**10-inch long-range FPV quadcopter**

**Who needs it and why**
- Mountain-rescue teams carry radios, medicine and warm clothing to people they can't yet reach. The pilot flies through goggles.
- A civil-protection agency buys for all the teams by tender. It wants standard mounting patterns, so that spares can come from several sellers.

**Targets**
- 1,000 craft a year
- Load: 3 kg in normal use, 4 kg at most, strapped on with the battery
- Thrust: 40 N at a rotor at full throttle
- Sustained lift: at least 1.2 times the weight with pack and 4 kg
- Hover: 8 minutes with 3 kg
- Mass without battery: 1.6 kg at most
- Size with rotors turning and antenna fitted: within 650 mm wide, 600 mm long and 250 mm high
- Flight camera: tilts from level to 40° up, with no propeller in a picture 110° wide
- Dry weather, up to 35 °C
- Propellers changed in the field with one hand tool

**Must fit**
- Six-cell lithium polymer pack, 22.2 V, 10 Ah, 1.2 kg, XT90 plug
- 10-inch propellers with a 5 mm bore
- Motors with four M3 screws on a 16 or 19 mm circle
- Control boards with M3 holes 30.5 mm square
- Video transmitters with holes 30.5, 25.5 or 20 mm square
- Flight camera 19 mm wide with M2 side threads
- Action camera up to 150 g on the usual three-prong fork with M5 bolt
- The teams' 5.8 GHz analogue goggles and 915 MHz hand controllers

**Cost and maker**
- A middle-priced product: teams will lose some craft, so price matters, but lift comes first.
- The maker is a small multicopter workshop. It can't work carbon-fibre sheet, and its printers don't take soft plastics.

## Design

**What the craft has to lift**

I budget 1.46 kg for the craft. With a 1.2 kg pack and 4 kg of load it weighs 6.66 kg, or 65 N, so each rotor hovers on 16 N. With 3 kg it is 5.66 kg and 14 N a rotor. The structural case is 40 N upward at any motor.

**Keeping the blades out of the picture**

Four 254 mm discs must fit round a body with a camera at its nose. The obvious layout is an X with equal arms from the board stack. With motors at ±154 mm and the lens some 148 mm ahead of the stack, the discs would begin about 32° from straight ahead. A 110° picture needs 55° clear.

I therefore put the motors at x ±168 and y ±138 mm and move the stack 59.5 mm forward of their centre. Short front arms point nearly sideways, and long rear arms sweep back 47.5°. Seen from the lens, the discs now begin about 67° off axis. They clear each other by 336 − 254 = 82 mm across and 276 − 254 = 22 mm along the craft. The battery pad runs from y −104 to +105, so pack and load can sit over the centre of thrust.

**A sandwich of flat plates**

A moulded shell would need a large tool for only 1,000 craft a year. Routed sheet needs none. A one-piece cross would save joints, but one bent arm would scrap it all, so the four arms are separate.

Their roots lie between a 3 mm bottom plate and a 3 mm middle plate. Each root has two M3 screws, and a dovetail key with 0.05 mm of play locks each pair at the centre line. Left and right arms are the same piece turned over. The top plate stands 25 mm above the middle plate on standoffs. The stack screws end 22 mm above the middle plate, which leaves 3 mm. Skids 3 mm thick keep the 1.65 mm screw heads off the ground.

**Arms: stiffness decides**

A rear arm reaches about 187 mm from its clamp to the motor and tapers from 26 to 14 mm wide. At 7.5 mm thick, 40 N gives 40 × 187 / (26 × 7.5² / 6) = 31 MPa, which is little for 7075 aluminium.

Bending is the real test. Taken as 23 mm wide, since the width near the clamp counts most, 7075 bends 40 × 187³ / (3 × 71,700 × 809) = 1.5 mm. Phenolic laminate at about 8 GPa would bend over 13 mm, too much for steady control. So the arms are 7075 plate, and the bottom and middle plates that tie them together are 6061. The other plates are phenolic laminate, which is about half as heavy as aluminium.

A laminate middle plate would save some 30 g, but I estimate that it would reach its lasting strength at 48 N on one motor, only 1.2 times full thrust, and its break would drop the craft. In 6061 it shares an arm's moment equally with the bottom plate. I count 46 mm of its width, which is half its 100 mm along the craft less a nut's hole, and let it bend on its own: 40 × 187 / 2 / (46 × 3² / 6) = 54 MPa. 6061 lasts at about 97 MPa, so I estimate its limit at 72 N, 1.8 times full thrust. That leaves out the stress peaks at the nut holes and at the bottom plate's slots, so the lasting strength isn't shown until those are worked out and a frame has been cycled at full thrust.

**Rotor and motor**

I estimate that the three-blade propeller, of 114 mm pitch, gives 40 N at 16,000 rpm and takes 0.58 N m. That is low enough for direct drive, so there is no gear.

A 900 rpm/V winding gives 60 / (2π × 900) = 0.0106 N m per ampere: 0.44 N m at 42 A, and about 0.62 N m at 60 A after losses. Hover at 16 N needs only 0.58 × 16 / 40 = 0.23 N m. At 16,000 rpm its back-EMF is 17.8 V, below the pack's 22.2 V.

The stator is 31 mm across and 15 mm long, with 12 teeth facing 14 magnets over a 0.25 mm gap. Two 685 bearings carry the shaft. Thrust goes through the propeller nut, shaft, end screw and lower bearing into a step in the base. Torque goes from the bell cap to the propeller through a serrated seat, so the shaft doesn't have to carry it.

The bearing spacer and the base's step are both 8 mm long, and each is held within 0.02 mm, so that the end screw's clamp passes by the balls.

**Current is the real ceiling**

At full throttle a rotor takes 0.58 × 1,676 = 970 W at the shaft. Four together would draw over 175 A from the pack, and the plug is rated at 90 A. The throttle limit is therefore fixed in the flight controller's firmware at 90 A for good and 150 A for 10 s; the plug's heating at 150 A is to be tested. I estimate 87 N of sustained lift at 90 A. Full thrust is there for one or two rotors at a time, to correct a gust.

That limit can't stop a short, which the pack would feed until someone pulled the plug. So the red lead has a 125 A fuse. 90 A is 72% of its rating, and 150 A is 120%, which it should carry for far longer than 10 s; a short of 1,000 A or more should cut it in under a second. Both are to be tested. Some 100 mm of lead between plug and fuse has only its insulation. This stays open: how to keep it from chafing on the aluminium bottom plate must be settled before release.

The speed controller has four channels in one board, over a finned heat sink. I estimate a rise of 32 K at 90 A in 15 m/s of air. It depends on that air, so it must not run under load on a bench without a fan.

**Nose and tail**

The flight camera hangs between two soft inserts in the side plates. An M2 screw on each side is both pivot and clamp. The camera swings from 28° down to 56° up before it touches anything. The side plates are 0.1 mm taller than the space between bottom and top plate, so that the nose screws grip them.

A soft fork above the nose takes the action camera. A soft tail mount slides over the rear standoffs and carries the video antenna, the control dipole and the positioning module.

**Making a thousand a year**

- Plates and arms are drilled and routed, so inside corners keep a cutter's radius. Arms, keys and side plates get a finishing pass for fit.
- Standoffs, shafts, spacers, bases, caps and flux rings are turned. Bases and caps are then milled.
- The four soft pieces are moulded in TPU, because our printers can't run it. They are cored to limit thick sections.
- Propellers are moulded in glass-filled nylon, one mould for each hand.
- Boards are etched and reflowed in panels.
- The heat sink is sawn from a finned extrusion, and the rubber battery pad is die-cut.

We buy wound stators, magnets, bearings, screws, camera, radios, antennas, capacitor, fuse and plug.

**Leads**

Each motor's three leads leave the base by a tunnel that keeps them off the turning bell. They run along the arm in a flat taped sleeve and are soldered to the side of the speed controller. Two 10 AWG leads run aft and rise to the plug. The red one is in two lengths, whose lugs are bolted to the fuse; a sleeve covers the joint, and tape holds it to the bottom plate. A cable tie holds them to the bottom plate, so that a pull on the plug doesn't reach the solder.

**Assembly and service**

The frame goes together upside down: middle plate, keys, arms, bottom plate, then screws, standoffs and skids. Turned over, it takes the camera cage, tail mount, motors, boards, fuse, radios and top plate. Propellers go on last.

One 8 mm spanner changes a propeller. An arm is a workshop job, because the bottom plate has to come off and three leads must be unsoldered.

**Check against the brief**

- Load of 3 and 4 kg: missed for clothing, and to be tested for the rest. The load must stay narrower than the 82 mm between the left and right discs, because the battery pad is nearly level with the blades. Straps won't keep clothing to that, so the load needs a stiff box, with its clearance to the blades and its room for 3 kg of clothing still to be worked out.
- 40 N a rotor: to be tested for one or two rotors; missed for all four at once, because of the plug. Is that enough for the buyer, or may the plug be one for over 175 A, with leads, fuse and throttle limit to match, and the craft heavier than 1.6 kg?
- Sustained lift of 1.2 times weight: 87 / 67 = 1.3 by estimate, with the box and a safety switch counted in; to be tested. Thin mountain air will lower it: the buyer is to name the greatest height, and I have yet to work out the lift there.
- Hover of 8 minutes: planning on 50 A and 80% of the pack, 8 Ah / 50 A = 9.6 minutes; to be tested.
- Mass under 1.6 kg: the first budget was 1.23 kg, and the aluminium arms, bottom plate and middle plate and the 20 g fuse bring the estimate to 1.46 kg. What is still missing may add 140 g: by guess, 30 g for the safety switch and 110 g for the box. That makes 1.6 kg and leaves no margin, so this stays open until a complete craft is weighed.
- Size: met, at 590 × 530 × 215 mm.
- Clear picture: met, 67° each side against 55°.
- Camera tilt: range met. Whether friction holds it under vibration is to be tested.
- 35 °C: to be tested, above all the speed controller's temperature in hover.
- Propeller change with one tool: met.
- Mounting patterns, propeller bore, flight camera, pack plug and action-camera fork: met in their sizes. The soft fork under a 150 g camera is to be tested. The brief gives no width for the pack, which must also stay within the 82 mm between the discs; that is to be checked on the teams' packs.
- Goggles and hand controllers: the frequencies match; range is to be tested.
- Price, and the shop's hours for 1,000 craft a year: not costed yet; I need both before the tender.

One more weak spot needs a cure. There is no switch, so only pulling the plug isolates the craft. A safety switch must keep the motors dead while hands are at the plug or load, and that need is missed. Still to be worked out are its input on the flight controller, firmware that can't let it stop the motors in flight, and a place that a hand reaches clear of the blades.

The throttle limit is locked into the flight controller's firmware, where no later setting can raise it, and we check it before each delivery. The manual lets a spare control board from another seller fly only once it has the same lock and its current reading has been checked. A board that can't take the lock isn't to be fitted.

The model that follows has neither the box nor the safety switch yet, and I won't release it until both are settled, the red lead is kept from chafing and the buyer has answered on the plug.

design.py (build123d, millimetres) builds the pieces and their assembly, and ends with product, the parts list, where each made piece names the folder of its shop programs. Its other words: bodies: what moves as one, the first standing still; joins: how the copies of a body hold; joints: a tree, each at 0 in the pose drawn; holds_by: the pair that keeps a setting, or hand, or load; stops: copies that meet at the end of a range; cables: drawn only; order: each copy with the way it comes from, and how far; show: about six seconds of the product at work; in_place: wound, tied or threaded where it sits; carries: the load of its use; yearly: how many are made in a year; spec: the ratings, loads, sizes and flows of such a product; drives: what moves each axis; tools: tool points with their payload; balances: it walks, flies, swims or balances; tolerances: datums, sizes and fits that matter, by piece. Part 1 of 2:

FILE: design.py
"""10-inch long-range FPV quadcopter. +x is the craft's left, +y aft, z up; the origin lies under the middle of the four motors."""
import math

from build123d import *


ON_FACE = (Align.CENTER, Align.CENTER, Align.MIN)
UNDER_FACE = (Align.CENTER, Align.CENTER, Align.MAX)

# ---------------------------------------------------------------- frame
LAMINATE = "phenolic laminate"
ARM_STOCK = "aluminium 7075-T6"
SPINE_STOCK = "aluminium 6061-T6"
SOFT = "TPU"
SOFT_GRIP = 0.2  # on each side, where TPU is pressed into a window or round a hub
PLATE_T, ARM_T, MOUNT_PLATE_T, PAD_T = 3, 7.5, 2, 2
SHORT_POST = 25
LONG_POST = SHORT_POST + ARM_T + PLATE_T
Z_BOTTOM = PLATE_T  # undersides of the layers; the skids stand on the floor
Z_ARM = Z_BOTTOM + PLATE_T
Z_MIDDLE = Z_ARM + ARM_T
Z_BAY = Z_MIDDLE + PLATE_T
Z_TOP = Z_BAY + SHORT_POST
Z_DECK = Z_TOP + PLATE_T
M3_HOLE, M2_HOLE, SINK_D = 3.2, 2.2, 6.8
ARM_HOLE = 3.1  # close, so that an arm can't rock
PLATE_R, ARM_R, WINDOW_R = 2, 1.6, 1.1  # corner radii

MOTOR_X, MOTOR_Y = 168, 138
FRONT_SWEEP, REAR_SWEEP = -16.5, 47.5
NOSE_POST, TAIL_POST = (21.5, -181.5), (17.7, 120)
FRONT_POST, REAR_POST = (22, -110.5), (24, -25)
FRONT_NUT, REAR_NUT = (35, -91), (31.5, 8)
NOSE_CENTRE_POST, BAY_CENTRE_POST = (0, -146), (0, 25.5)
CENTRE_NUTS = [(0, -96.5), (0, -23)]
STACK_Y, STACK_PITCH = -59.5, 30.5  # 30.5 mm M3 flight-stack pattern
BAY_STATIONS = [71 + k * STACK_PITCH / 2 for k in (-1, 0, 1)]
BAY_SMALL_PITCHES = (25.5, 20)  # M2 transmitter patterns
STACK_SLOT, STACK_SLOT_PITCH = (9, 6.2), 28  # the stack screws' heads pass through these
CLINCH_HOLE, CLINCH_H = 4.2, 1.5

# Left halves of the outlines, nose first: (x, y) or (x, y, corner radius)
BOTTOM_NOSE = [(0, -209), (5, -209), (7.5, -211.5), (17, -211.5, 8), (25, -198, 20), (26.5, -177), (20, -165, 8), (20, -136, 8), (23, -129, 8), (25, -115.5)]
CLAMP_SIDE = [(32, -115.5), (38.5, -111), (43.5, -86.5), (23, -75.5, 7), (23, -41.5, 10), (42.5, -19.5), (40.5, 14), (32, 18.5)]
BOTTOM_TAIL = [(23, 23.5, 5), (21.5, 49), (19.5, 51.5), (19.5, 91, 5), (25, 103), (22, 128, 4), (16, 135), (0, 135)]
BOTTOM_WINDOWS = [
    [(3, -186), (10, -182), (11, -160), (3, -154)],
    [(3.5, -142), (8, -142), (8, -135), (12, -132), (12, -121), (3.5, -126)],
    [(2.7, 9.5), (11, 13.5), (11.5, 22), (3, 20)],
    [(3, 31.5), (11.5, 29), (11.5, 33), (6.3, 37.5), (6.3, 51), (3, 54)],
    [(2, 61), (5, 61), (5, 69), (2, 69)],
    [(2, 73), (5, 73), (5, 81), (2, 81)],
    [(3, 88), (6.3, 91), (6.3, 104.5), (11.5, 109), (11.5, 113), (3, 110.5)],
]
MIDDLE_FRONT = [(0, -111), (9, -111), (13, -115.5)]
MIDDLE_REAR = [(19.5, 5, 6), (17, -10.5, 7), (0, -10.5)]
TOP_OUTLINE = [(0, -194.5), (11, -194.5, 4), (13, -202.5, 1), (24, -199, 10), (28.5, -186, 15), (29.5, -175), (22.3, -166, 25), (22.3, -127, 40), (29.5, -115, 4), (30, -106, 4),
               (23.3, -98, 8), (23.3, -41, 10), (32, -28, 3), (31, -16.5), (26.5, -14), (22.3, -5, 15), (21, 25), (19.7, 28), (19.5, 90, 15), (25.5, 102), (25, 108), (20.5, 128, 1),
               (9.5, 121, 1), (8.5, 108), (0, 104.5)]
NOSE_WINDOWS = [[(2.7, -185), (7.5, -180), (11, -158), (2.7, -151)], [(3.7, -139), (10, -136), (11, -127), (3.7, -121.5)]]
DECK_WINDOWS = [
    [(4, -69.7), (14.7, -87.5), (14.7, -52)],
    [(3.8, -27), (17.5, -17), (13.5, -7, 10), (12, 9), (3.8, 17.5)],
    [(11.3, 28.5), (11.3, 57.5), (5.7, 63), (5.7, 45), (3, 42.5), (3, 37.5)],
    [(11.3, 66.5), (11.3, 96), (3.7, 88), (3.7, 72)],
]
DECK_CENTRE_WINDOWS = [[(0, -79), (12.5, -100.5), (-12.5, -100.5)], [(0, -60.5), (-12.5, -39), (12.5, -39)]]
PAD_OUTLINE = [(0, -104), (18, -104, 5), (23, -93, 6), (23, -30, 1), (19.7, -28), (19.7, -22), (26.5, -19, 1), (26.5, -14), (22.3, -5, 15), (21, 25), (19.7, 28), (19.5, 90, 15),
               (22.5, 97), (12, 105), (0, 100)]
PAD_HOLE = 7.5
NOSE_SKID = [(0, -211), (4.5, -211), (7, -213.5), (18.5, -213.5, 9), (27, -199, 20), (28.5, -176), (17, -164), (10, -170), (8, -189), (0, -189)]
TAIL_SKID = [(0, 115), (10, 115), (13, 106.5), (19, 105.5), (19, 96, 1), (21.8, 96, 1), (25, 103), (22, 128, 4), (16, 135), (0, 135)]  # its inner edge

# Arms: the root in the frame's x, y; the motor pad along and across the arm, from the motor's axis
BUTT_GAP = 0.1
NOTCH = [(BUTT_GAP, 1.8), (10.5, 3), (14, -1.5), (9, -11), (9.5, -13.5)]  # dovetail in the rear root, about the centre nut
KEY_PLAY = 0.05  # all round the key that locks a pair of arms together
FRONT_ROOT = [(71, -118.5, 80), (39, -111.5), (32, -115.5), (13, -115.5), (9, -111), (BUTT_GAP, -111), *[(x, CENTRE_NUTS[0][1] - y) for x, y in NOTCH],
              (22, -82), (26, -77.5), (49.5, -90.5), (51.5, -93.3), (71, -100, 60)]
REAR_ROOT = [(40.5, 18.2), (32, 18.5), (19.5, 5, 6), (17, -10.5, 7), (BUTT_GAP, -10.5), *[(x, CENTRE_NUTS[1][1] + y) for x, y in NOTCH], (26, -38.5)]
MOTOR_PAD = [(-19, 7.2, 12), (-12.5, 11), (-5.5, 12.8), (-2, 9.6), (3.5, 13, 3), (11.5, 10.5, 3), (14.3, 5, 3), (32, 1.5, 1), (25.8, -7.2), (4, -13.7, 4), (-2, -9.6), (-5.5, -12.8),
             (-12.5, -11), (-19, -7.2, 12)]
PAD_WINDOW = [(11.5, -6.5), (15.5, 0.3), (24, -1), (22.5, -5)]
MOTOR_PCD, SMALL_MOTOR_PCD, SHAFT_HOLE = 19, 16, 8  # 4 x M3 motor foot

# Camera cage, in y, z
SIDE_X = 14.5  # inner faces of the side plates
SIDE_TABS = [(-203, -192), (-172, -152)]  # the front tab
TOP_TAB, TOP_POCKET = (-191, -171), 1.5  # in a blind pocket under the top plate
TAB_PLAY, TAB_END_GAP, TAB_RELIEF = 0.1, 0.3, (2.4, 1.4)
DOG_BONE = (0.3, 0.9)  # from a slot's corner to the middle of its relief, across and along
CAGE_NIP = 0.1  # the side plates are so much taller than the standoffs, so that the nose screws clamp them between the plates
Z_CAGE = (Z_ARM - CAGE_NIP / 2, Z_TOP + CAGE_NIP / 2)
SIDE_FRONT = [(-209.5, Z_CAGE[0], 0), (-210.5, 14), (-208, 18), (-207.5, 28, 10), (-204.5, 38), (-200, Z_CAGE[1], 0)]
SIDE_REAR = [(-143, Z_CAGE[1], 0), (-150, 34), (-154, 21, 6), (-148, Z_CAGE[0], 0)]
SIDE_WINDOWS = [[(-177, 35), (-161, 35), (-177, 23)], [(-175, 12), (-158, 12), (-161, 25)]]
CROSS_POST_AT, CROSS_POST_D = (-205, 11.5), 5
CAMERA_AT, CAMERA_TILT, CAMERA_SWING = (-194, 27), 30, (-58, 26)  # it swings from the cross post to the top plate; 0 to 40 up is flown
INSERT_SHAPE = [(-8.5, -7), (-2, -12), (6.5, -8), (6.5, 9), (-6, 9)]  # about the camera's pivot
INSERT_LIP, INSERT_RECESS_D, INSERT_WEB = 1.2, 8, 3.5
CAMERA_W, CAMERA_FRONT, CAMERA_BACK, LENS_D, LENS_FRONT = 19, 4, 11, 14, 15.5  # 19 mm micro camera with M2 side threads

POST_D, POST_WAIST, POST_KNURL, POST_TAPER = 6, 5.2, 6, 3
POST_THREAD, POST_DRILL, M3_CORE = 8, 10.5, 2.5

# Action-camera mount: three prongs with 3.2 slots and an M5 bolt, the usual action-camera fork
MOUNT_T, MOUNT_BOSS_H, MOUNT_HOLE = 5, 8, 3.3
MOUNT_OUTLINE = [(0, -189.5), (10, -189.5, 8), (16, -195.5, 1), (24, -190, 8), (26.5, -179), (20, -172, 12), (18.5, -153.5), (11.5, -151), (7.5, -141.5), (0, -141.5)]
MOUNT_BOSS = [(0, -186), (8.5, -186), (14.5, -182.5), (14.5, -166), (8.5, -160), (8.5, -155), (0, -155)]
PRONG_T, PRONG_GAP, PRONG_R, PRONG_AT, PRONG_BOLT = 3, 3.2, 7.5, (-176, 17), 5.2
NUT_BOSS_H, NUT_POCKET, M5_AF = 5.5, 4, 8
MOUNT_GROOVES, MOUNT_GROOVE_H = [(3.1, -183, -158), (9.3, -181, -164)], 6.5  # x, from y, to y

# Tail mount
TAIL_INSIDE = [(0, 131), (16, 131), (18.5, 127), (13, 123), (13, 117), (20.5, 109), (21, 104, 0.5)]
TAIL_OUTSIDE = [(24, 104, 0.5), (24.3, 109), (21.7, 128), (16, 135), (0, 135)]
TAIL_HEAD_PLAN = [(0, 128.5), (9, 128.5), (10.5, 122.2, 0.5), (20.7, 128.8), (19, 147, 5), (8, 149), (7, 155, 4), (0, 155)]
TAIL_HEAD_SIDE = [(122, Z_TOP), (122, Z_DECK), (130, 47), (136, 51.7), (155, 46.6), (153, 40), (140, 29), (131, 29), (131, Z_TOP)]
TAIL_SHOULDER = [(7.5, 53), (7.5, 50), (22, 42.5), (22, 53)]  # x, z of what is cut away beside the antenna's seat
TRAY_PLAN = [(0, 133), (15, 133), (15, 158), (12.5, 163), (12.5, 195, 1), (0, 195)]
TRAY_SIDE = [(133, Z_ARM), (133, 27), (146, 25), (150, 20), (154, 20), (157, 29), (187, 21), (195, 15), (195, 8.5), (150, 7), (140, Z_ARM)]
TRAY_WINDOW = (17, 130, 160, 29)  # width, from y, to y, top
JACK_ROOM, FLANGE_POCKET, TRAY_CORING = (135, 146), (141, 148.4), (162, 191)  # from y, to y
GPS_AT, GPS_W, GPS_H = (173, 18.5), 20, 6.5  # the module itself
ANTENNA_AT, ANTENNA_LEAN, ANTENNA_L = (146, 49), 15, 170
SPARE_SOCKET, SPARE_FLOOR = (13.5, 140.5), 34
SMA_D, SMA_HOLE, SMA_AF, SMA_SEAT_T, SMA_BARREL, SMA_TAIL = 6.35, 6.5, 8, 3, 10, 7  # SMA jack, 1/4-36
SMA_FLANGE, SMA_SCREW_PITCH = (16, 5.8, 2), 12.2  # the standard two-hole SMA flange, tapped M2
DIPOLE_AT, DIPOLE_L, DIPOLE_HUB = (138, 16.5), 152, 4.5
DIPOLE_KEYWAY = (1.6, 4.2)  # width, height above the axis; the coax lies in it while the dipole is pushed in

# ---------------------------------------------------------------- 3115 outrunner, z from the arm's top face
BELL_D, RING_BORE, RING_Z = 37.2, 34.7, (4.2, 22.8)
STATOR_D, STATOR_BORE, STATOR_Z, STATOR_H, TEETH, TOOTH_W = 31, 14, 6.5, 15, 12, 2.6
YOKE_D, SHOE_T, SLOT_MOUTH, COIL_END = 17.6, 1.1, 1.8, 1.5
AIR_GAP, POLES, MAGNET_ARC = 0.25, 14, 21
FINGER_H, MAGNET_PLAY, POCKET_RADII, POCKET_R = 2, 0.4, (13, 20.5), 2.1  # fingers on the cap set the magnets' pitch; the play is in degrees
BASE_D, BASE_FOOT_D, BASE_T, BASE_SHOULDER_D, BASE_NOTCH_W, BASE_NOTCH_R = 32, 27, 4.6, 15.6, 9, 8.6
LEAD_TUNNEL_H, LEAD_WINDOW_L, LEAD_WINDOW_R = 3, 4.8, 2  # a bridge over the inner notch keeps the leads down, away from the bell's rim
TAIL_R, TAIL_D, TAIL_Z = 10.2, 1.4, 0.9  # the winding's three ends, to which the leads are soldered
BEARING_BORE, BEARING_D, BEARING_W, INNER_RING_D, OUTER_RING_BORE = 5, 11, 5, 6.9, 7.3  # 685ZZ with C3 clearance, some of which the press fit takes
BEARING_Z, BEARING_SEAT_D, BASE_STEP_D = (2.5, 15.5), 10.99, 9.6
SEAT_BAND, STEP_BAND = [-0.013, 0.005], 0.02  # the seats are 11 N7; the step's faces and the spacer's length are held so close that the end screw's clamp passes by the balls
TUBE_TOP = BEARING_Z[1] + BEARING_W
SPACER_L, SPACER_BORE, SPACER_D, SPACER_NECK, SPACER_EDGE = BEARING_Z[1] - BEARING_Z[0] - BEARING_W, 5.1, 9.2, 0.5, 0.25  # as long as the step; its belly centres it for the shaft
GLUE_PLAY, SPIGOT_PLAY = 0.04, 0.02
CAP_Z, CAP_RIM_Z, CAP_CEILING, CAP_HUB_D, CAP_RECESS_D, SEAT_D, SEAT_Z = STATOR_Z + STATOR_H, 23.5, 23.5, 11, 32, 14, 27
FINGER_Z = CAP_Z - FINGER_H
CAP_CROWN = [(17.5, 24.5), (15.5, 25.2), (8, 26.3)]  # radius, z
SEAT_GROOVES, SEAT_GROOVE_DEPTH = 18, 0.3  # serrations that key the propeller's hub
VENTS, VENT_RADII, SPOKE_W, VENT_R = 6, (8.2, 15.2), 2.8, 1.7
SHAFT_D, JOURNAL_D, COLLAR_D, COLLAR_T, HUB_BORE, HUB_GRIP = 5, 4.99, 6.8, 1, 5.5, 0.03  # the journal slides in its bearings, so that the bell lifts off
SHAFT_TOP, THREAD_FROM, END_THREAD, END_DRILL = 45, 32.5, 5.5, 7.5  # two full threads stand out of the lock nut
SHAFT_FOOT = BEARING_Z[0] + 0.5  # short of the lower bearing's face, so that the end screw clamps both inner rings and their spacer against the collar
WASHER_T = 0.5

# ---------------------------------------------------------------- 10 x 4.5 inch three-blade propeller
PROP_R, PROP_PITCH, BLADES = 127, 114, 3
PROP_PHASES = (30.5, 29, 27, 29.5)
HUB_D, HUB_H, HUB_DRAFT, PROP_BORE = 13.5, 8.5, 0.5, 5.05
ROOT_ANGLE, CAMBER, EDGE_T = 27, 0.035, 0.7
BLADE = [(4, 8.3, 3.9), (10, 9.8, 3.5), (17, 13, 3), (25, 16.5, 2.7), (35, 19.8, 2.5), (47, 21, 2.3), (60, 20, 2.1), (75, 17.8, 1.9), (90, 15, 1.6), (104, 12.2, 1.4),  # radius, chord, thickness
         (115, 9.8, 1.2), (122, 7.8, 1.1), (125.5, 5.6, 1), (PROP_R, 2.6, 0.9)]
BLADE_Z, BLADE_RISE = 4, 0.5

# ---------------------------------------------------------------- electronics
BOARD_T, BOARD_HOLE, BOARD_R = 1.6, 4, 3
ESC_SIZE, FC_SIZE = (44, 46), (40, 40)
ESC_TAB = (27, 11)  # behind the board, for shunts, surge diode, capacitors and battery pads
ESC_REAR = ESC_SIZE[1] / 2 + ESC_TAB[1]
GROMMET_D, GROMMET_FOOT, GROMMET_HEAD = 6, 6.3, 1  # as the stack nuts squeeze them
GROMMET_H = GROMMET_FOOT + BOARD_T + GROMMET_HEAD
Z_GROMMET = Z_BAY + CLINCH_H
Z_ESC = Z_GROMMET + GROMMET_FOOT
Z_FC = Z_ESC + GROMMET_H
FILLER_SIZE, FILLER_T = (36, 23), 2  # between the speed controller and its heat sink
SINK_W, SINK_H, SINK_BASE_T, SINK_RAIL_W, SINK_FINS, SINK_FIN_T = 37, GROMMET_FOOT - FILLER_T, 1.3, 6.5, 7, 1
PHASE_PAD_X, PHASE_PAD_PITCH, BATTERY_PAD = 20, 5.8, (9.3, ESC_REAR - 2.8)  # on the speed controller
PHASE_PAD_HOLE, BATTERY_PAD_HOLE, CAP_LEAD_HOLE = 2, 3.5, 1
ESC_SOCKET_Y, FC_SOCKET_Y, FC_REAR_SOCKETS = -19.6, 16.6, (-8.35, -0.5, 7.85)  # keyed JST-SH sockets; the 9 V one has five ways, the 5 V ones four
CAP_D, CAP_L, CAP_LEAD_PITCH, CAP_HOLE_Y, CAP_GAP = 12.5, 30, 5, ESC_REAR - 2.5, 2  # bulk capacitor
VTX_Y, VTX_W, VTX_SPACER, VTX_DECK, VTX_SINK = BAY_STATIONS[2], 36, 12, 7.5, (22, 28, 7)
Z_VTX = Z_ARM + VTX_SPACER
RX_Y, RX_SIZE = 80, (11, 18, 4)
FUSE_AT, FUSE_SIZE = (10.4, 43), (14, 44, 11)  # in the red power lead, beside the bay's centre standoff
PLUG_AT, PLUG_LEAN, PLUG_SIZE, PLUG_PITCH, PLUG_SHEATH = (130, 68), 14, (21, 10, 32), 11, 10  # XT90
POWER_LEAD_D, PHASE_LEAD_D, WIRE_D, COAX_D = 5.5, 2.4, 0.8, 1.4  # 10, 16 and 28 AWG silicone wire
TIE_W, TIE_T, TIE_HEAD = 2.5, 1, (4.5, 4.5, 3.3)  # cable ties
CAP_TIE, DECK_TIE = (9.2, -8, 24), (8.8, 93, 10)  # where each one holds the left power lead
LEAD_LANE = 34  # the motor leads pass outside the standoffs
LEAD_PITCH, SLEEVE_BORE_H, SLEEVE_WALL = PHASE_LEAD_D + 0.2, PHASE_LEAD_D + 0.1, 0.4
SLEEVE_FROM, FRONT_SLEEVE_TO, REAR_SLEEVE_TO, LEAD_CLIMB = 19.5, 118, 170, 14  # along the arm from the motor's axis; then the leads climb on to the middle plate
WIRE_PITCH, SH_MOUTH, SH_AXIS, SH_BODY_L = 1, 2.6, 1.46, 2.2  # JST-SH: the mouth from the socket's origin, its middle above the board, the plug's length outside


def both(*points):
    """Each point and its twin on the right side."""
    return [(side * x, y) for x, y in points for side in (1, -1)]


def square(pitch, y=0):
    return both((pitch / 2, y - pitch / 2), (pitch / 2, y + pitch / 2))


def mirrored(corners):
    return [(-x, *rest) for x, *rest in reversed(corners)]


def whole(half):
    """A left half and its mirror image; a point on the centre line stays only where it is a corner."""
    first = [half[0]] if half[0][1] != half[1][1] else []
    last = [half[-1]] if half[-1][1] != half[-2][1] else []
    return first + half[1:-1] + last + mirrored(half[1:-1])


def pairs(shapes):
    return [w for left in shapes for w in (left, mirrored(left))]


def turned(point, degrees):
    c, s = math.cos(math.radians(degrees)), math.sin(math.radians(degrees))
    return (point[0] * c - point[1] * s, point[0] * s + point[1] * c, *point[2:])


def outline(corners, radius=0, plane=Plane.XY):
    """A sketch through the corners, each rounded by its own radius or the common one."""
    radii = {(x, y): own[0] if own else radius for x, y, *own in corners}
    points = list(radii)
    anticlockwise = sum(a[0] * b[1] - a[1] * b[0] for a, b in zip(points, points[1:] + points[:1])) > 0
    with BuildSketch(plane) as sketch:
        Polygon(*(points if anticlockwise else points[::-1]), align=None)
        for r in sorted(set(radii.values()) - {0}):
            fillet([v for v in sketch.vertices() if any(math.dist(p, (v.X, v.Y)) < 1e-6 for p in points if radii[p] == r)], r)
    return sketch.sketch


def windows(paired, single=()):
    """One sketch of windows: those of the left side with their twins, and those on the centre line."""
    with BuildSketch() as sketch:
        add([outline(corners, WINDOW_R) for corners in [*pairs(paired), *single]])
    return sketch.sketch


def half_section(points):
    """A sketch of (radius, z) points, to be revolved about z."""
    return outline(points, plane=Plane.XZ)


NOSE_POSTS = both(NOSE_POST) + [NOSE_CENTRE_POST]
SHORT_POSTS = both(FRONT_POST, REAR_POST)
LONG_POSTS = NOSE_POSTS + [BAY_CENTRE_POST] + both(TAIL_POST)
CLAMP_NUTS = both(FRONT_NUT, REAR_NUT) + CENTRE_NUTS
STACK = square(STACK_PITCH, STACK_Y)
VTX_HOLES = square(STACK_PITCH, VTX_Y)
SUNK_TOP_SCREWS = SHORT_POSTS + [BAY_CENTRE_POST]
SKID_SCREWS = both(NOSE_POST, TAIL_POST)


# ================================================================ frame
def tab_slots(tabs):
    """For the side plates' square tabs, with a dog-bone in each corner."""
    with BuildSketch() as slots:
        for y0, y1 in tabs:
            width, length = PLATE_T + TAB_PLAY, y1 - y0 + TAB_PLAY
            with Locations(*both((SIDE_X + PLATE_T / 2, (y0 + y1) / 2))):
                Rectangle(width, length)
                with GridLocations(width - 2 * DOG_BONE[0], length - 2 * DOG_BONE[1], 2, 2):
                    Circle(WINDOW_R)
    return slots.sketch


def make_bottom_plate():
    with BuildPart() as plate:
        extrude(outline(whole(BOTTOM_NOSE + CLAMP_SIDE + BOTTOM_TAIL), PLATE_R), PLATE_T)
        extrude(windows(BOTTOM_WINDOWS), PLATE_T, mode=Mode.SUBTRACT)
        extrude(tab_slots(SIDE_TABS), PLATE_T, mode=Mode.SUBTRACT)
        with BuildSketch():
            for x, y in square(STACK_SLOT_PITCH):
                with Locations((x, STACK_Y + y)):
                    SlotOverall(*STACK_SLOT, rotation=math.degrees(math.atan2(y, x)))
        extrude(amount=PLATE_T, mode=Mode.SUBTRACT)
        with Locations(*SHORT_POSTS, *LONG_POSTS, *CLAMP_NUTS, *sorted({p for y in BAY_STATIONS for p in square(STACK_PITCH, y)})):
            Hole(M3_HOLE / 2)
        with Locations(*[p for y in BAY_STATIONS for pitch in BAY_SMALL_PITCHES for p in square(pitch, y)]):
            Hole(M2_HOLE / 2)
    return plate.part


def make_middle_plate():
    with BuildPart() as plate:
        extrude(outline(whole(MIDDLE_FRONT + CLAMP_SIDE + MIDDLE_REAR), PLATE_R), PLATE_T)
        with Locations(*SHORT_POSTS):
            Hole(M3_HOLE / 2)
        with Locations(*CLAMP_NUTS, *STACK):
            Hole(CLINCH_HOLE / 2)
    return plate.part


def make_top_plate():
    with BuildPart() as plate:
        extrude(outline(whole(TOP_OUTLINE), PLATE_R), PLATE_T)
        extrude(windows(NOSE_WINDOWS + DECK_WINDOWS, DECK_CENTRE_WINDOWS), PLATE_T, mode=Mode.SUBTRACT)
        extrude(tab_slots([TOP_TAB]), TOP_POCKET, mode=Mode.SUBTRACT)
        with Locations(*NOSE_POSTS, *both(TAIL_POST)):
            Hole(M3_HOLE / 2)
        with Locations(*[(x, y, PLATE_T) for x, y in SUNK_TOP_SCREWS]):
            CounterSinkHole(M3_HOLE / 2, SINK_D / 2, counter_sink_angle=90)
    return plate.part


def make_battery_pad():
    with BuildPart() as pad:
        extrude(outline(whole(PAD_OUTLINE), PLATE_R), PAD_T)
        extrude(windows(DECK_WINDOWS, DECK_CENTRE_WINDOWS), PAD_T, mode=Mode.SUBTRACT)
        with Locations(BAY_CENTRE_POST):
            Hole(PAD_HOLE / 2)
    return pad.part


def skid(half, post):
    """Drawn with its wearing face up."""
    with BuildPart() as plate:
        extrude(outline(whole(half), PLATE_R), PLATE_T)
        with Locations(*[(x, y, PLATE_T) for x, y in both(post)]):
            CounterSinkHole(M3_HOLE / 2, SINK_D / 2, counter_sink_angle=90)
    return plate.part


def make_nose_skid():
    return skid(NOSE_SKID, NOSE_POST)


def make_tail_skid():
    return skid(TAIL_SKID, TAIL_POST)


def arm(root, screws, motor_y, sweep, lean):
    """The left arm, with its origin on the motor's axis and x outward along the grain; turned over, it is the right one. lean: the side to which its tip points."""
    local = lambda p: turned((p[0] - MOTOR_X, p[1] - motor_y, *p[2:]), -sweep)
    handed = lambda corners: [(u, -lean * v, *r) for u, v, *r in corners]
    with BuildPart() as part:
        extrude(outline([local(p) for p in root] + handed(MOTOR_PAD), ARM_R), ARM_T)
        extrude(outline(handed(PAD_WINDOW), ARM_R), ARM_T, mode=Mode.SUBTRACT)
        with BuildSketch():
            Circle(SHAFT_HOLE / 2)
            with PolarLocations((MOTOR_PCD + SMALL_MOTOR_PCD) / 4, 4, 45):
                SlotCenterToCenter((MOTOR_PCD - SMALL_MOTOR_PCD) / 2, M3_HOLE)
        extrude(amount=ARM_T, mode=Mode.SUBTRACT)
        with Locations(*[local(p) for p in screws]):
            Hole(ARM_HOLE / 2)
    return part.part


def make_front_arm():
    return arm(FRONT_ROOT, (FRONT_POST, FRONT_NUT), -MOTOR_Y, FRONT_SWEEP, -1)


def make_rear_arm():
    return arm(REAR_ROOT, (REAR_POST, REAR_NUT), MOTOR_Y, REAR_SWEEP, 1)


def make_arm_key():
    """About the centre screw, which passes through its slot; it fills the notches of two arms, and bears that screw's clamp."""
    with BuildPart() as key:
        with BuildSketch():
            add(outline(whole([(0, NOTCH[0][1]), *NOTCH[1:-1], (0, NOTCH[-2][1])]), ARM_R))
            offset(amount=-KEY_PLAY)
            with Locations((0, ARM_HOLE)):
                SlotCenterToCenter(2 * ARM_HOLE, M3_HOLE, rotation=90, mode=Mode.SUBTRACT)
        extrude(amount=ARM_T)
    return key.part


def tab(y0, y1, shoulder, tip):
    """Corners from y0 to y1. It has a relief at each root, so that the shoulders seat."""
    width, floor = TAB_RELIEF[0], shoulder + math.copysign(TAB_RELIEF[1], shoulder - tip)
    return [(y0 - width, shoulder, 0), (y0 - width, floor, WINDOW_R), (y0, floor, WINDOW_R), (y0, tip, 0.5), (y1, tip, 0.5), (y1, floor, WINDOW_R), (y1 + width, floor, WINDOW_R), (y1 + width, shoulder, 0)]


def make_side_plate():
    """Drawn flat: x is the craft's y, and y its z."""
    feet = [corner for span in SIDE_TABS for corner in tab(*span, Z_CAGE[0], Z_BOTTOM + TAB_END_GAP)]
    edge = SIDE_FRONT + tab(*TOP_TAB, Z_CAGE[1], Z_TOP + TOP_POCKET - TAB_END_GAP) + SIDE_REAR + feet[::-1]
    with BuildPart() as plate:
        extrude(outline(edge, PLATE_R), PLATE_T)
        for window in SIDE_WINDOWS:
            extrude(outline(window, WINDOW_R), PLATE_T, mode=Mode.SUBTRACT)
        extrude(outline([(CAMERA_AT[0] + y, CAMERA_AT[1] + z) for y, z in INSERT_SHAPE], PLATE_R), PLATE_T, mode=Mode.SUBTRACT)
        with Locations(CROSS_POST_AT):
            Hole(M3_HOLE / 2)
    return plate.part


def make_mount_plate():
    with BuildPart() as plate:
        extrude(outline(whole(MOUNT_OUTLINE), PLATE_R), MOUNT_PLATE_T)
        extrude(outline(whole(MOUNT_BOSS), PLATE_R), MOUNT_PLATE_T, mode=Mode.SUBTRACT)
        with Locations(*NOSE_POSTS):
            Hole(M3_HOLE / 2)
    return plate.part


def tapped_bore(thread, depth):
    """(radius, depth) of a blind M3 hole: thread, core hole and the drill's point."""
    return [(1.5, 0), (1.5, thread), (M3_CORE / 2, thread), (M3_CORE / 2, depth), (0, depth + M3_CORE / 2 / math.tan(math.radians(59)))]


def post_side(length, d, waist):
    """(radius, z) along a post: chamfers, and a waist between the knurled ends."""
    end = [(d / 2 - 0.3, 0), (d / 2, 0.3)] + ([(d / 2, POST_KNURL), (waist / 2, POST_KNURL + POST_TAPER)] if waist < d else [])
    return end + [(r, length - z) for r, z in reversed(end)]


def post(length, d=POST_D, waist=POST_WAIST):
    bore = tapped_bore(POST_THREAD, POST_DRILL)
    with BuildPart() as part:
        revolve(half_section(bore[::-1] + post_side(length, d, waist) + [(r, length - z) for r, z in bore]), Axis.Z)
    return part.part


def make_short_standoff():
    return post(SHORT_POST)


def make_long_standoff():
    return post(LONG_POST)


def make_cross_post():
    return post(2 * SIDE_X, CROSS_POST_D, CROSS_POST_D)


def make_camera_insert():
    """Drawn flat like the side plate, about the camera's pivot; z = 0 is the face that grips the camera."""
    flange = SIDE_X - CAMERA_W / 2
    with BuildPart() as insert:
        extrude(offset(outline(INSERT_SHAPE, PLATE_R), INSERT_LIP, mode=Mode.PRIVATE), flange)
        extrude(offset(outline(INSERT_SHAPE, PLATE_R), SOFT_GRIP, mode=Mode.PRIVATE), flange + PLATE_T)
        chamfer(insert.edges().group_by(Axis.Z)[-1], 0.4)
        with Locations((0, 0, flange + PLATE_T)):
            CounterBoreHole(1.1, INSERT_RECESS_D / 2, flange + PLATE_T - INSERT_WEB)
    return insert.part


def make_right_camera_insert():
    with BuildPart() as insert:
        add(mirror(make_camera_insert(), Plane.YZ, mode=Mode.PRIVATE))
    return insert.part


FORK_W = 3 * PRONG_T + 2 * PRONG_GAP
FORK_AXIS = Plane.YZ * Location(PRONG_AT)


def fork_profile(x, radius, front, back):
    """A crown about the bolt, on feet that spread to the top of the boss."""
    with BuildSketch(Plane.YZ.offset(x)) as sketch:
        with BuildLine():
            crown = CenterArc(PRONG_AT, radius, 45, 130)
            Polyline(crown @ 1, (front, MOUNT_BOSS_H), (back, MOUNT_BOSS_H), crown @ 0)
        make_face()
    return sketch.sketch


def bolt_way(reach):
    """The fork's bolt hole, and the pocket that grips its nut, out to x = reach."""
    floor = FORK_W / 2 + NUT_BOSS_H - NUT_POCKET
    with BuildPart() as way:
        with BuildSketch(Plane.YZ.offset(floor)):
            with Locations(PRONG_AT):
                RegularPolygon(M5_AF / 2 - SOFT_GRIP, 6, major_radius=False)
        extrude(amount=reach - floor)
        with Locations(FORK_AXIS):
            Cylinder(PRONG_BOLT / 2, 2 * floor + 1)
    return way.part


def mount_coring():
    """Grooves from below, which leave a rib under each prong."""
    with BuildPart() as coring:
        with BuildSketch():
            for x, y0, y1 in MOUNT_GROOVES:
                with Locations(*both((x, (y0 + y1) / 2))):
                    SlotOverall(y1 - y0, PRONG_GAP, rotation=90)
        extrude(amount=MOUNT_GROOVE_H)
    return coring.part


def make_action_mount():
    y, z = PRONG_AT
    front, back = MOUNT_BOSS[0][1] + 0.5, MOUNT_BOSS[-1][1] - 0.5
    with BuildPart() as mount:
        extrude(outline(whole(MOUNT_OUTLINE), PLATE_R), MOUNT_T)
        extrude(offset(outline(whole(MOUNT_BOSS), PLATE_R), -0.2, mode=Mode.PRIVATE), MOUNT_BOSS_H)
        extrude(fork_profile(0, PRONG_R, front, back), FORK_W / 2, both=True)
        loft([fork_profile(FORK_W / 2, PRONG_R - 0.3, front + 0.5, back - 5), fork_profile(FORK_W / 2 + NUT_BOSS_H, PRONG_R - 1.4, front + 3, back - 11)])  # buttress for the bolt's nut
        with Locations(*[(x, y, z - PRONG_R - 0.5) for x, _ in both(((PRONG_T + PRONG_GAP) / 2, 0))]):
            Box(PRONG_GAP, 24, 20, align=ON_FACE, mode=Mode.SUBTRACT)
        add([bolt_way(20), mount_coring()], mode=Mode.SUBTRACT)
        with Locations(*NOSE_POSTS):
            Hole(MOUNT_HOLE / 2)
    return mount.part


ANTENNA_SEAT = Location((0, *ANTENNA_AT), (-ANTENNA_LEAN, 0, 0))
SMA_SCREWS = both((SMA_SCREW_PITCH / 2, 0))
GPS_SEAT = Location((0, *GPS_AT), (-ANTENNA_LEAN, 0, 0))


def on_slope(seat, y, depth=0):
    """(y, z) on the plane that lies depth under a seat of the tail."""
    lean = math.radians(ANTENNA_LEAN)
    return y, seat[1] - depth / math.cos(lean) - (y - seat[0]) * math.tan(lean)


def tail_hollows():
    """What opens downward: the bores for the standoffs, the window for the leads, the room under the antenna's seat and the coring of the tray."""
    width, y0, y1, top = TRAY_WINDOW
    (j0, j1), (f0, f1), (c0, c1) = JACK_ROOM, FLANGE_POCKET, TRAY_CORING
    ceiling = lambda depth, start, end: [(start, top), *[on_slope(ANTENNA_AT, y, depth) for y in (start, end)], (end, top + 1)]
    with BuildPart() as pocket:  # for the jack's flange
        with BuildSketch():
            with Locations((0, (f0 + f1) / 2)):
                RectangleRounded(SMA_FLANGE[0] + 0.4, f1 - f0, SMA_FLANGE[1] / 2)
        extrude(amount=60)
        extrude(outline(ceiling(SMA_SEAT_T, f0 - 1, f1 + 1), plane=Plane.YZ), width, both=True, mode=Mode.INTERSECT)
    with BuildPart() as hollows:
        extrude(outline([(y0, 0), (y0, top), *ceiling(SMA_SEAT_T + SMA_FLANGE[2], j0, j1), (y1, top + 1), (y1, 0)], plane=Plane.YZ), width / 2, both=True)
        add(pocket.part)
        extrude(outline([(c0, 0), on_slope(GPS_AT, c0, 2), on_slope(GPS_AT, c1, 2), (c1, 0)], plane=Plane.YZ), GPS_W / 2 - 0.5, both=True)
        with Locations(*both(TAIL_POST)):
            Cylinder(POST_D / 2 + 0.1, Z_TOP, align=ON_FACE)
    return hollows.part


def tail_sockets(top):
    """What opens upward: two spare antenna sockets, and the GPS module's pocket with the way for its lead."""
    half = GPS_W / 2 + 0.2
    front, rear = (on_slope(GPS_AT, GPS_AT[0] + side * half * math.cos(math.radians(ANTENNA_LEAN))) for side in (-1, 1))
    way = TRAY_WINDOW[2]
    with BuildPart() as sockets:
        with Locations(*[(x, y, SPARE_FLOOR) for x, y in both(SPARE_SOCKET)]):  # upright
            Cylinder(SMA_HOLE / 2, top - SPARE_FLOOR, align=ON_FACE)
        extrude(outline([(front[0], top), front, rear, (rear[0] + 2, rear[1] + 7.5), (rear[0] + 2, top)], plane=Plane.YZ), half, both=True)
        extrude(outline([(way, top), (way, front[1]), front, (front[0], top)], plane=Plane.YZ), 3, both=True)
    return sockets.part


def make_tail_mount():
    """Drawn in the frame's coordinates."""
    with BuildPart() as head:
        extrude(outline(TAIL_HEAD_SIDE, plane=Plane.YZ), 25, both=True)
        extrude(outline(whole(TAIL_HEAD_PLAN), 1), 60, mode=Mode.INTERSECT)
        for shoulder in pairs([TAIL_SHOULDER]):
            extrude(outline(shoulder, plane=Plane.XZ.offset(-140)), 20, both=True, mode=Mode.SUBTRACT)
    with BuildPart() as tray:
        extrude(outline(TRAY_SIDE, plane=Plane.YZ), 25, both=True)
        extrude(outline(whole(TRAY_PLAN)), 60, mode=Mode.INTERSECT)
    with BuildPart() as mount:
        extrude(outline(whole(TAIL_INSIDE + TAIL_OUTSIDE), 1, Plane.XY.offset(Z_ARM)), LONG_POST)
        add([head.part, tray.part])
        add([tail_hollows(), tail_sockets(60)], mode=Mode.SUBTRACT)
        with Locations(ANTENNA_SEAT):
            Hole(SMA_HOLE / 2, SMA_SEAT_T + 1)
            with Locations(*SMA_SCREWS):
                Hole(M2_HOLE / 2, SMA_SEAT_T + 1)
        with Locations(Plane.YZ * Location(DIPOLE_AT)):
            Hole(DIPOLE_HUB / 2 - SOFT_GRIP)
        with Locations((0, *DIPOLE_AT)):
            Box(2 * TRAY_PLAN[1][0], *DIPOLE_KEYWAY, align=ON_FACE, mode=Mode.SUBTRACT)
    return mount.part


# ================================================================ motor
def base_outside():
    """(radius, z) up the outside of the base."""
    tube = (STATOR_BORE - GLUE_PLAY) / 2
    return [(BASE_FOOT_D / 2, 0), (BASE_D / 2, BASE_T - 1.5), (BASE_D / 2, BASE_T), (BASE_SHOULDER_D / 2, BASE_T), (BASE_SHOULDER_D / 2, STATOR_Z), (tube, STATOR_Z), (tube, TUBE_TOP - 0.4), (tube - 0.4, TUBE_TOP)]


def base_notch():
    with BuildSketch() as sketch:
        with Locations((BASE_NOTCH_R, 0)):
            RectangleRounded(14, BASE_NOTCH_W, 3, align=(Align.MIN, Align.CENTER))
    return sketch.sketch


def lead_window():
    with BuildSketch() as sketch:
        with Locations((-BASE_NOTCH_R, 0)):
            RectangleRounded(LEAD_WINDOW_L, BASE_NOTCH_W, LEAD_WINDOW_R, align=(Align.MAX, Align.CENTER))
    return sketch.sketch


def make_motor_base():
    seat, step = BEARING_SEAT_D / 2, BASE_STEP_D / 2
    with BuildPart() as base:
        revolve(half_section(base_outside() + [(seat + 0.3, TUBE_TOP), (seat, TUBE_TOP - 0.3), (seat, BEARING_Z[1]), (step, BEARING_Z[1]), (step, BEARING_Z[0] + BEARING_W),
                                               (seat, BEARING_Z[0] + BEARING_W), (seat, 0.3), (seat + 0.3, 0)]), Axis.Z)
        with BuildSketch():  # three cooling notches, and the window for the winding's ends
            with PolarLocations(0, 3, -90, 270):
                add(base_notch())
            add(lead_window())
        extrude(amount=BASE_T, mode=Mode.SUBTRACT)
        with BuildSketch():  # the leads' tunnel
            add(base_notch(), rotation=180)
        extrude(amount=LEAD_TUNNEL_H, mode=Mode.SUBTRACT)
        with PolarLocations(MOTOR_PCD / 2, 4, 45):
            Cylinder(1.5, BASE_T, align=ON_FACE, mode=Mode.SUBTRACT)
    return base.part


def make_stator_core():
    with BuildPart() as core:
        with BuildSketch():
            Circle(STATOR_D / 2)
            Circle(STATOR_D / 2 - SHOE_T, mode=Mode.SUBTRACT)
            with PolarLocations(STATOR_D / 2, TEETH, 180 / TEETH):
                Rectangle(4, SLOT_MOUTH, mode=Mode.SUBTRACT)
            with PolarLocations(STATOR_D / 4, TEETH):
                Rectangle(STATOR_D / 2 - SHOE_T, TOOTH_W)
            Circle(YOKE_D / 2)
            Circle(STATOR_BORE / 2, mode=Mode.SUBTRACT)
        extrude(amount=STATOR_H)
    return core.part


def make_winding():
    """Twelve coils, the ring of wire that links them below the core, and the three ends."""
    inner, outer = YOKE_D / 2 + 0.3, STATOR_D / 2 - SHOE_T - 0.6
    with BuildPart() as coil:
        for r in (inner, outer):
            with BuildSketch(Plane.YZ.offset(r)):
                with Locations((0, STATOR_H / 2)):
                    RectangleRounded(2 * r * math.tan(math.pi / TEETH) - 0.4, STATOR_H + 2 * COIL_END, 1.8)
        loft()
        Box(STATOR_D, TOOTH_W, STATOR_H, align=ON_FACE, mode=Mode.SUBTRACT)
    with BuildPart() as winding:
        with PolarLocations(0, TEETH):
            add(coil.part)
        revolve(half_section([(inner + 0.5, -1.2), (inner + 1.7, -1.2), (inner + 1.7, -0.3), (inner + 0.5, -0.3)]), Axis.Z)
        with Locations(*[(-TAIL_R, k * LEAD_PITCH, TAIL_Z - STATOR_Z) for k in (-1, 0, 1)]):
            Cylinder(TAIL_D / 2, STATOR_Z - TAIL_Z - 0.8, align=ON_FACE)
    return winding.part


def make_magnet():
    with BuildPart() as magnet:
        r0, r1 = STATOR_D / 2 + AIR_GAP, RING_BORE / 2 - GLUE_PLAY / 2
        revolve(half_section([(r0, 0), (r1, 0), (r1, STATOR_H), (r0, STATOR_H)]), Axis.Z, MAGNET_ARC)
    return magnet.part


def make_flux_ring():
    with BuildPart() as ring:
        Cylinder(BELL_D / 2, RING_Z[1] - RING_Z[0], align=ON_FACE)
        Hole(RING_BORE / 2)
        chamfer(ring.edges().group_by(Axis.Z)[-1], 0.2)
    return ring.part


def cap_outside():
    """(radius, z) from the rim over the crown to the propeller's seat."""
    return [(BELL_D / 2, RING_Z[1]), (BELL_D / 2, CAP_RIM_Z), *CAP_CROWN, (SEAT_D / 2, SEAT_Z)]


def cap_underside():
    """(radius, z) from the hub's foot out to the spigot that centres the flux ring and ends in the fingers."""
    hub, recess, spigot = CAP_HUB_D / 2, CAP_RECESS_D / 2, (RING_BORE - SPIGOT_PLAY) / 2
    return [(hub, CAP_Z), (hub, CAP_CEILING), (recess, CAP_CEILING), (recess, FINGER_Z), (spigot - 0.3, FINGER_Z), (spigot, FINGER_Z + 0.3), (spigot, RING_Z[1])]


def magnet_pocket():
    """The gap between two fingers, about the x axis."""
    (inner, outer), half = POCKET_RADII, (MAGNET_ARC + MAGNET_PLAY) / 2
    return outline([turned((r, 0), angle) for r, angle in ((inner, -half), (outer, -half), (outer, half), (inner, half))], POCKET_R)


def vent():
    with BuildSketch() as sketch:
        Circle(VENT_RADII[1])
        Circle(VENT_RADII[0], mode=Mode.SUBTRACT)
        apex, half = SPOKE_W / 2 / math.sin(math.pi / VENTS), 180 / VENTS
        Polygon((apex, 0), *[(apex + x, y) for x, y in (turned((BELL_D, 0), -half), turned((BELL_D, 0), half))], align=None, mode=Mode.INTERSECT)
        fillet(sketch.vertices(), VENT_R)
    return sketch.sketch


def make_bell_cap():
    bore = HUB_BORE / 2
    with BuildPart() as cap:
        revolve(half_section(cap_underside() + cap_outside() + [(bore, SEAT_Z), (bore, CAP_Z + 0.3), (bore + 0.3, CAP_Z)]), Axis.Z)
        with BuildSketch():
            with PolarLocations(0, VENTS):
                add(vent())
        extrude(amount=SEAT_Z, mode=Mode.SUBTRACT)
        with BuildSketch():
            with PolarLocations(0, POLES, MAGNET_ARC / 2):
                add(magnet_pocket())
        extrude(amount=CAP_Z, mode=Mode.SUBTRACT)
        vee = outline([(0, SEAT_Z - SEAT_GROOVE_DEPTH), *both((2 * SEAT_GROOVE_DEPTH, SEAT_Z + SEAT_GROOVE_DEPTH))], plane=Plane.YZ.offset(bore - 0.5))
        groove = extrude(vee, SEAT_D / 2, dir=(1, 0, 0), mode=Mode.PRIVATE)
        with PolarLocations(0, SEAT_GROOVES):
            add(groove, mode=Mode.SUBTRACT)
    return cap.part


def spacer_end():
    """(radius, z) from the face that bears on an inner ring up to the belly."""
    return [(COLLAR_D / 2, 0), (COLLAR_D / 2, SPACER_NECK), (SPACER_D / 2, SPACER_NECK + (SPACER_D - COLLAR_D) / 2)]


def make_bearing_spacer():
    half = [(SPACER_BORE / 2, SPACER_EDGE), (SPACER_BORE / 2 + SPACER_EDGE, 0), *spacer_end()]
    with BuildPart() as spacer:
        revolve(half_section(half + [(r, SPACER_L - z) for r, z in reversed(half)]), Axis.Z)
    return spacer.part


def make_shaft():
    journal, seat, stub, collar = JOURNAL_D / 2, (HUB_BORE + HUB_GRIP) / 2, SHAFT_D / 2, COLLAR_D / 2
    bore = [(r, SHAFT_FOOT + z) for r, z in tapped_bore(END_THREAD, END_DRILL)]
    with BuildPart() as shaft:
        revolve(half_section(bore[::-1] + [(journal - 0.3, SHAFT_FOOT), (journal, SHAFT_FOOT + 0.3), (journal, TUBE_TOP), (collar, TUBE_TOP), (collar, TUBE_TOP + COLLAR_T), (seat, TUBE_TOP + COLLAR_T),
                                           (seat, SEAT_Z - 1), (stub, SEAT_Z - 0.3), (stub, SHAFT_TOP - 0.6), (stub - 0.6, SHAFT_TOP), (0, SHAFT_TOP)]), Axis.Z)
    return shaft.part


# ================================================================ propeller
def blade_line(r, chord, thickness, hand):
    """Along the chord at radius r, from the leading edge: (y, z of the camber line, half thickness). hand: 1 turns anticlockwise, seen from above."""
    angle = min(math.atan(PROP_PITCH / (2 * math.pi * r)), math.radians(ROOT_ANGLE))
    rows = []
    for t in (0, 0.04, 0.14, 0.3, 0.5, 0.75, 1):
        along = (0.45 - t) * chord
        swell = 2.6 * math.sqrt(t) * (1 - t)
        rows.append((hand * along * math.cos(angle), BLADE_Z + BLADE_RISE * r / PROP_R + along * math.sin(angle) + 4 * CAMBER * chord * (t * (1 - t) - 0.2), (EDGE_T + (thickness - EDGE_T) * swell) / 2))
    return rows

def propeller(hand):
    with BuildPart() as blade:
        for r, chord, thickness in BLADE:
            rows = blade_line(r, chord, thickness, hand)
            with BuildSketch(Plane.YZ.offset(r)):
                with BuildLine():
                    upper = Spline(*[(y, z + h) for y, z, h in rows])
                    lower = Spline(*[(y, z - h) for y, z, h in reversed(rows)])
                    Line(upper @ 1, lower @ 0)
                    Line(lower @ 1, upper @ 0)
                make_face()
        loft()
    with BuildPart() as prop:
        Cone(HUB_D / 2, HUB_D / 2 - HUB_H * math.tan(math.radians(HUB_DRAFT)), HUB_H, align=ON_FACE)
        with PolarLocations(0, BLADES):
            add(blade.part)
        Hole(PROP_BORE / 2)
    return prop.part


def make_ccw_propeller():
    return propeller(1)


def make_cw_propeller():
    return propeller(-1)


# ================================================================ boards
def board_outline(size, tab=None):
    w, h = size[0] / 2, size[1] / 2
    rear = [(tab[0] / 2, h, 1), (tab[0] / 2, h + tab[1], 2), (0, h + tab[1])] if tab else [(0, h)]
    return outline(whole([(0, -h), (w, -h), (w, h), *rear]), BOARD_R)


def board(*sizes):
    with BuildPart() as part:
        extrude(board_outline(*sizes), BOARD_T)
        with Locations(*square(STACK_PITCH)):
            Hole(BOARD_HOLE / 2)
    return part.part


def make_speed_controller():
    with BuildPart() as part:
        add(board(ESC_SIZE, ESC_TAB))
        with Locations(*both((CAP_LEAD_PITCH / 2, CAP_HOLE_Y))):
            Hole(CAP_LEAD_HOLE / 2)
        with Locations(*both(BATTERY_PAD)):
            Hole(BATTERY_PAD_HOLE / 2)
        with GridLocations(2 * PHASE_PAD_X, PHASE_PAD_PITCH, 2, 6):
            Hole(PHASE_PAD_HOLE / 2)
    return part.part


def make_flight_controller():
    return board(FC_SIZE)


def sink_section():
    """(x, z) round the heat sink's profile: a rail for the stack screws on each side, and fins that hang between them."""
    pitch = (SINK_W - 2 * SINK_RAIL_W + SINK_FIN_T) / (SINK_FINS + 1)
    gap, root = (pitch - SINK_FIN_T) / 2, SINK_H - SINK_BASE_T
    middles = [(k - SINK_FINS / 2) * pitch for k in range(SINK_FINS + 1)]
    gaps = [corner for x in middles for corner in ((x - gap, 0), (x - gap, root), (x + gap, root), (x + gap, 0))]
    return [(-SINK_W / 2, 0), *gaps, (SINK_W / 2, 0), (SINK_W / 2, SINK_H), (-SINK_W / 2, SINK_H)]


def make_controller_sink():
    with BuildPart() as sink:
        extrude(outline(sink_section(), plane=Plane.XZ), SINK_W / 2, both=True)
        with Locations(*square(STACK_PITCH)):
            Hole(M3_HOLE / 2)
    return sink.part


# ================================================================ bought parts
def ring(bore, outside, height):
    with BuildPart() as part:
        Cylinder(outside / 2, height, align=ON_FACE)
        Hole(bore / 2)
    return part.part


def screw(d, length, head, key):
    """head: (radius, z) points from the shank outward and up."""
    top = head[-1][1]
    with BuildPart() as part:
        revolve(half_section([(0, -length), (0.38 * d, -length), (d / 2, -length + 0.12 * d), *head, (0, top)]), Axis.Z)
        with BuildSketch(Plane.XY.offset(top)):
            RegularPolygon(key / 2, 6, major_radius=False)
        extrude(amount=-0.4 * d, mode=Mode.SUBTRACT)
    return part.part


def make_button_screw(length):
    with BuildPart() as part:
        with BuildSketch(Plane.XZ):
            with BuildLine():
                Polyline((1.25, 1.65), (0, 1.65), (0, -length), (1.15, -length), (1.5, -length + 0.35), (1.5, 0), (2.85, 0), (2.85, 0.25))
                RadiusArc((2.85, 0.25), (1.25, 1.65), -3)
            make_face()
        revolve(axis=Axis.Z)
        with BuildSketch(Plane.XY.offset(1.65)):
            RegularPolygon(1, 6, major_radius=False)
        extrude(amount=-1.1, mode=Mode.SUBTRACT)
    return part.part


def make_sunk_screw(length):
    return screw(3, length, [(1.5, -1.86), (3.36, 0)], 2)


def make_cap_screw(d, length, head_d, key):
    return screw(d, length, [(d / 2, 0), (head_d / 2, 0), (head_d / 2, 0.9 * d), (head_d / 2 - 0.1 * d, d)], key)


def make_hexagon(bore, across, height):
    with BuildPart() as part:
        with BuildSketch():
            RegularPolygon(across / 2, 6, major_radius=False)
            Circle(bore / 2, mode=Mode.SUBTRACT)
        extrude(amount=height)
        r = across / 2
        revolve(half_section([(0, 0), (r, 0), (1.2 * r, 0.15 * r), (1.2 * r, height - 0.15 * r), (r, height), (0, height)]), Axis.Z, mode=Mode.INTERSECT)
    return part.part


def make_press_nut():
    with BuildPart() as nut:
        revolve(half_section([(1.5, -0.9), (CLINCH_HOLE / 2, -0.9), (CLINCH_HOLE / 2, 0), (3.15, 0), (3.15, CLINCH_H), (1.5, CLINCH_H)]), Axis.Z)
    return nut.part


def make_prop_nut():
    with BuildPart() as nut:
        add(make_hexagon(SHAFT_D, M5_AF, 5))
        revolve(half_section([(2.5, 0), (5.9, 0), (5.9, 1), (3.9, 2), (3.9, 6.4), (3.2, 7.1), (2.5, 7.1)]), Axis.Z)
    return nut.part


def make_grommet(foot):
    waist, r, top = BOARD_HOLE / 2, GROMMET_D / 2, foot + BOARD_T
    head = top + GROMMET_HEAD
    with BuildPart() as part:
        revolve(half_section([(1.5, 0), (r, 0), (r, foot), (waist, foot), (waist, top), (r, top), (r, head - 0.6), (r - 0.6, head), (1.5, head)]), Axis.Z)
    return part.part


def make_gap_filler():
    """As it is pressed out under the board; the transistors and chips sink into it."""
    with BuildPart() as part:
        with BuildSketch():
            RectangleRounded(*FILLER_SIZE, 2)
        extrude(amount=FILLER_T)
    return part.part


def make_lead_sleeve(end):
    """About its motor's axis, shrunk flat over the three leads."""
    with BuildPart() as sleeve:
        with BuildSketch(Plane.YZ.offset(-end)):
            with Locations((0, SLEEVE_WALL + SLEEVE_BORE_H / 2)):
                SlotCenterToCenter(2 * LEAD_PITCH, SLEEVE_BORE_H + 2 * SLEEVE_WALL)
                SlotCenterToCenter(2 * LEAD_PITCH, SLEEVE_BORE_H, mode=Mode.SUBTRACT)
        extrude(amount=end - SLEEVE_FROM)
    return sleeve.part


def make_camera():
    """About its pivot, looking along z."""
    with BuildPart() as camera:
        with BuildSketch(Plane.XY.offset(-CAMERA_BACK)):
            RectangleRounded(CAMERA_W, CAMERA_W, 2)
        extrude(amount=CAMERA_BACK + CAMERA_FRONT)
        chamfer(camera.edges().group_by(Axis.Z)[-1], 1)
        r = LENS_D / 2
        revolve(half_section([(0, CAMERA_FRONT), (r + 0.5, CAMERA_FRONT), (r + 0.5, 6.5), (r - 1, 6.5), (r - 1, 10.5), (r, 11), (r, LENS_FRONT - 0.5), (r - 0.5, LENS_FRONT), (r - 1.5, LENS_FRONT),
                              (3.5, LENS_FRONT - 1), (0, LENS_FRONT - 1)]), Axis.Z)
        with Locations(Plane.YZ.offset(CAMERA_W / 2), Plane.ZY.offset(CAMERA_W / 2)):
            Hole(1, 4.5)
    return camera.part


def make_lens():
    with BuildPart() as lens:
        with BuildSketch(Plane.XZ):
            with BuildLine():
                Polyline((0, 0.9), (0, 0), (3, 0))
                RadiusArc((3, 0), (0, 0.9), -5.5)
            make_face()
        revolve(axis=Axis.Z)
    return lens.part


def make_transmitter():
    """Two boards on a header."""
    with BuildPart() as unit:
        with BuildSketch():
            RectangleRounded(VTX_W, VTX_W, 2)
        extrude(amount=BOARD_T)
        with Locations(*square(STACK_PITCH)):
            Hole(1.6)
        Box(24, VTX_W - 2, VTX_DECK, align=ON_FACE)
        with BuildSketch(Plane.XY.offset(VTX_DECK)):
            RectangleRounded(VTX_W, VTX_W, 2)
            with Locations(*square(VTX_W - 3)):
                RectangleRounded(9, 9, 3, mode=Mode.SUBTRACT)
        extrude(amount=1)
    return unit.part


def make_transmitter_sink():
    width, length, height = VTX_SINK
    with BuildPart() as sink:
        Box(width, length, height, align=ON_FACE)
        with Locations((0, 0, 2.5)):
            with GridLocations(3, 0, 7, 1):
                Box(1.8, length, height, align=ON_FACE, mode=Mode.SUBTRACT)
    return sink.part


def make_receiver():
    with BuildPart() as unit:
        Box(*RX_SIZE, align=ON_FACE)
        fillet(unit.edges().filter_by(Axis.Y), 0.8)
    return unit.part


def make_fuse():
    """With the bolts and lugs of its two leads, in one sleeve."""
    with BuildPart() as unit:
        Box(*FUSE_SIZE, align=ON_FACE)
        fillet(unit.edges().filter_by(Axis.Y), 1.5)
    return unit.part


def make_gps():
    with BuildPart() as unit:
        Box(GPS_W, GPS_W, GPS_H - 4, align=ON_FACE)
        with BuildSketch():
            RectangleRounded(GPS_W - 2, GPS_W - 2, 2)
        extrude(amount=GPS_H)
    return unit.part


def make_sma_jack():
    """z = 0 is the face of its flange."""
    with BuildPart() as jack:
        with BuildSketch():
            SlotOverall(*SMA_FLANGE[:2])
            with Locations(*SMA_SCREWS):
                Circle(1, mode=Mode.SUBTRACT)
        extrude(amount=-SMA_FLANGE[2])
        Cylinder(SMA_D / 2, SMA_BARREL, align=ON_FACE)
        Cylinder(1.8, SMA_TAIL, align=UNDER_FACE)
    return jack.part


def make_video_antenna():
    """z = 0 is the mouth of its SMA plug."""
    top = ANTENNA_L - 2.5
    with BuildPart() as antenna:
        revolve(half_section([(SMA_D / 2, 0), (3.9, 0), (3.9, 9), (2.8, 11), (2.8, 24), (2.1, 26), (2.1, top - 16), (3.2, top - 11), (6.8, top - 10), (7.5, top - 9), (7.5, top - 1), (6.5, top), (0, top),
                              (0, 4.5), (SMA_D / 2, 4.5)]), Axis.Z)
        add(make_hexagon(SMA_D, SMA_AF, 6))
    return antenna.part


def make_dipole():
    half = [(0, -DIPOLE_L / 2), (1.2, -DIPOLE_L / 2), (1.2, -DIPOLE_L / 2 + 12), (0.85, -DIPOLE_L / 2 + 13), (0.85, -21), (DIPOLE_HUB / 2, -17)]
    with BuildPart() as antenna:
        revolve(half_section(half + [(r, -z) for r, z in reversed(half)]), Axis.Z)
    return antenna.part
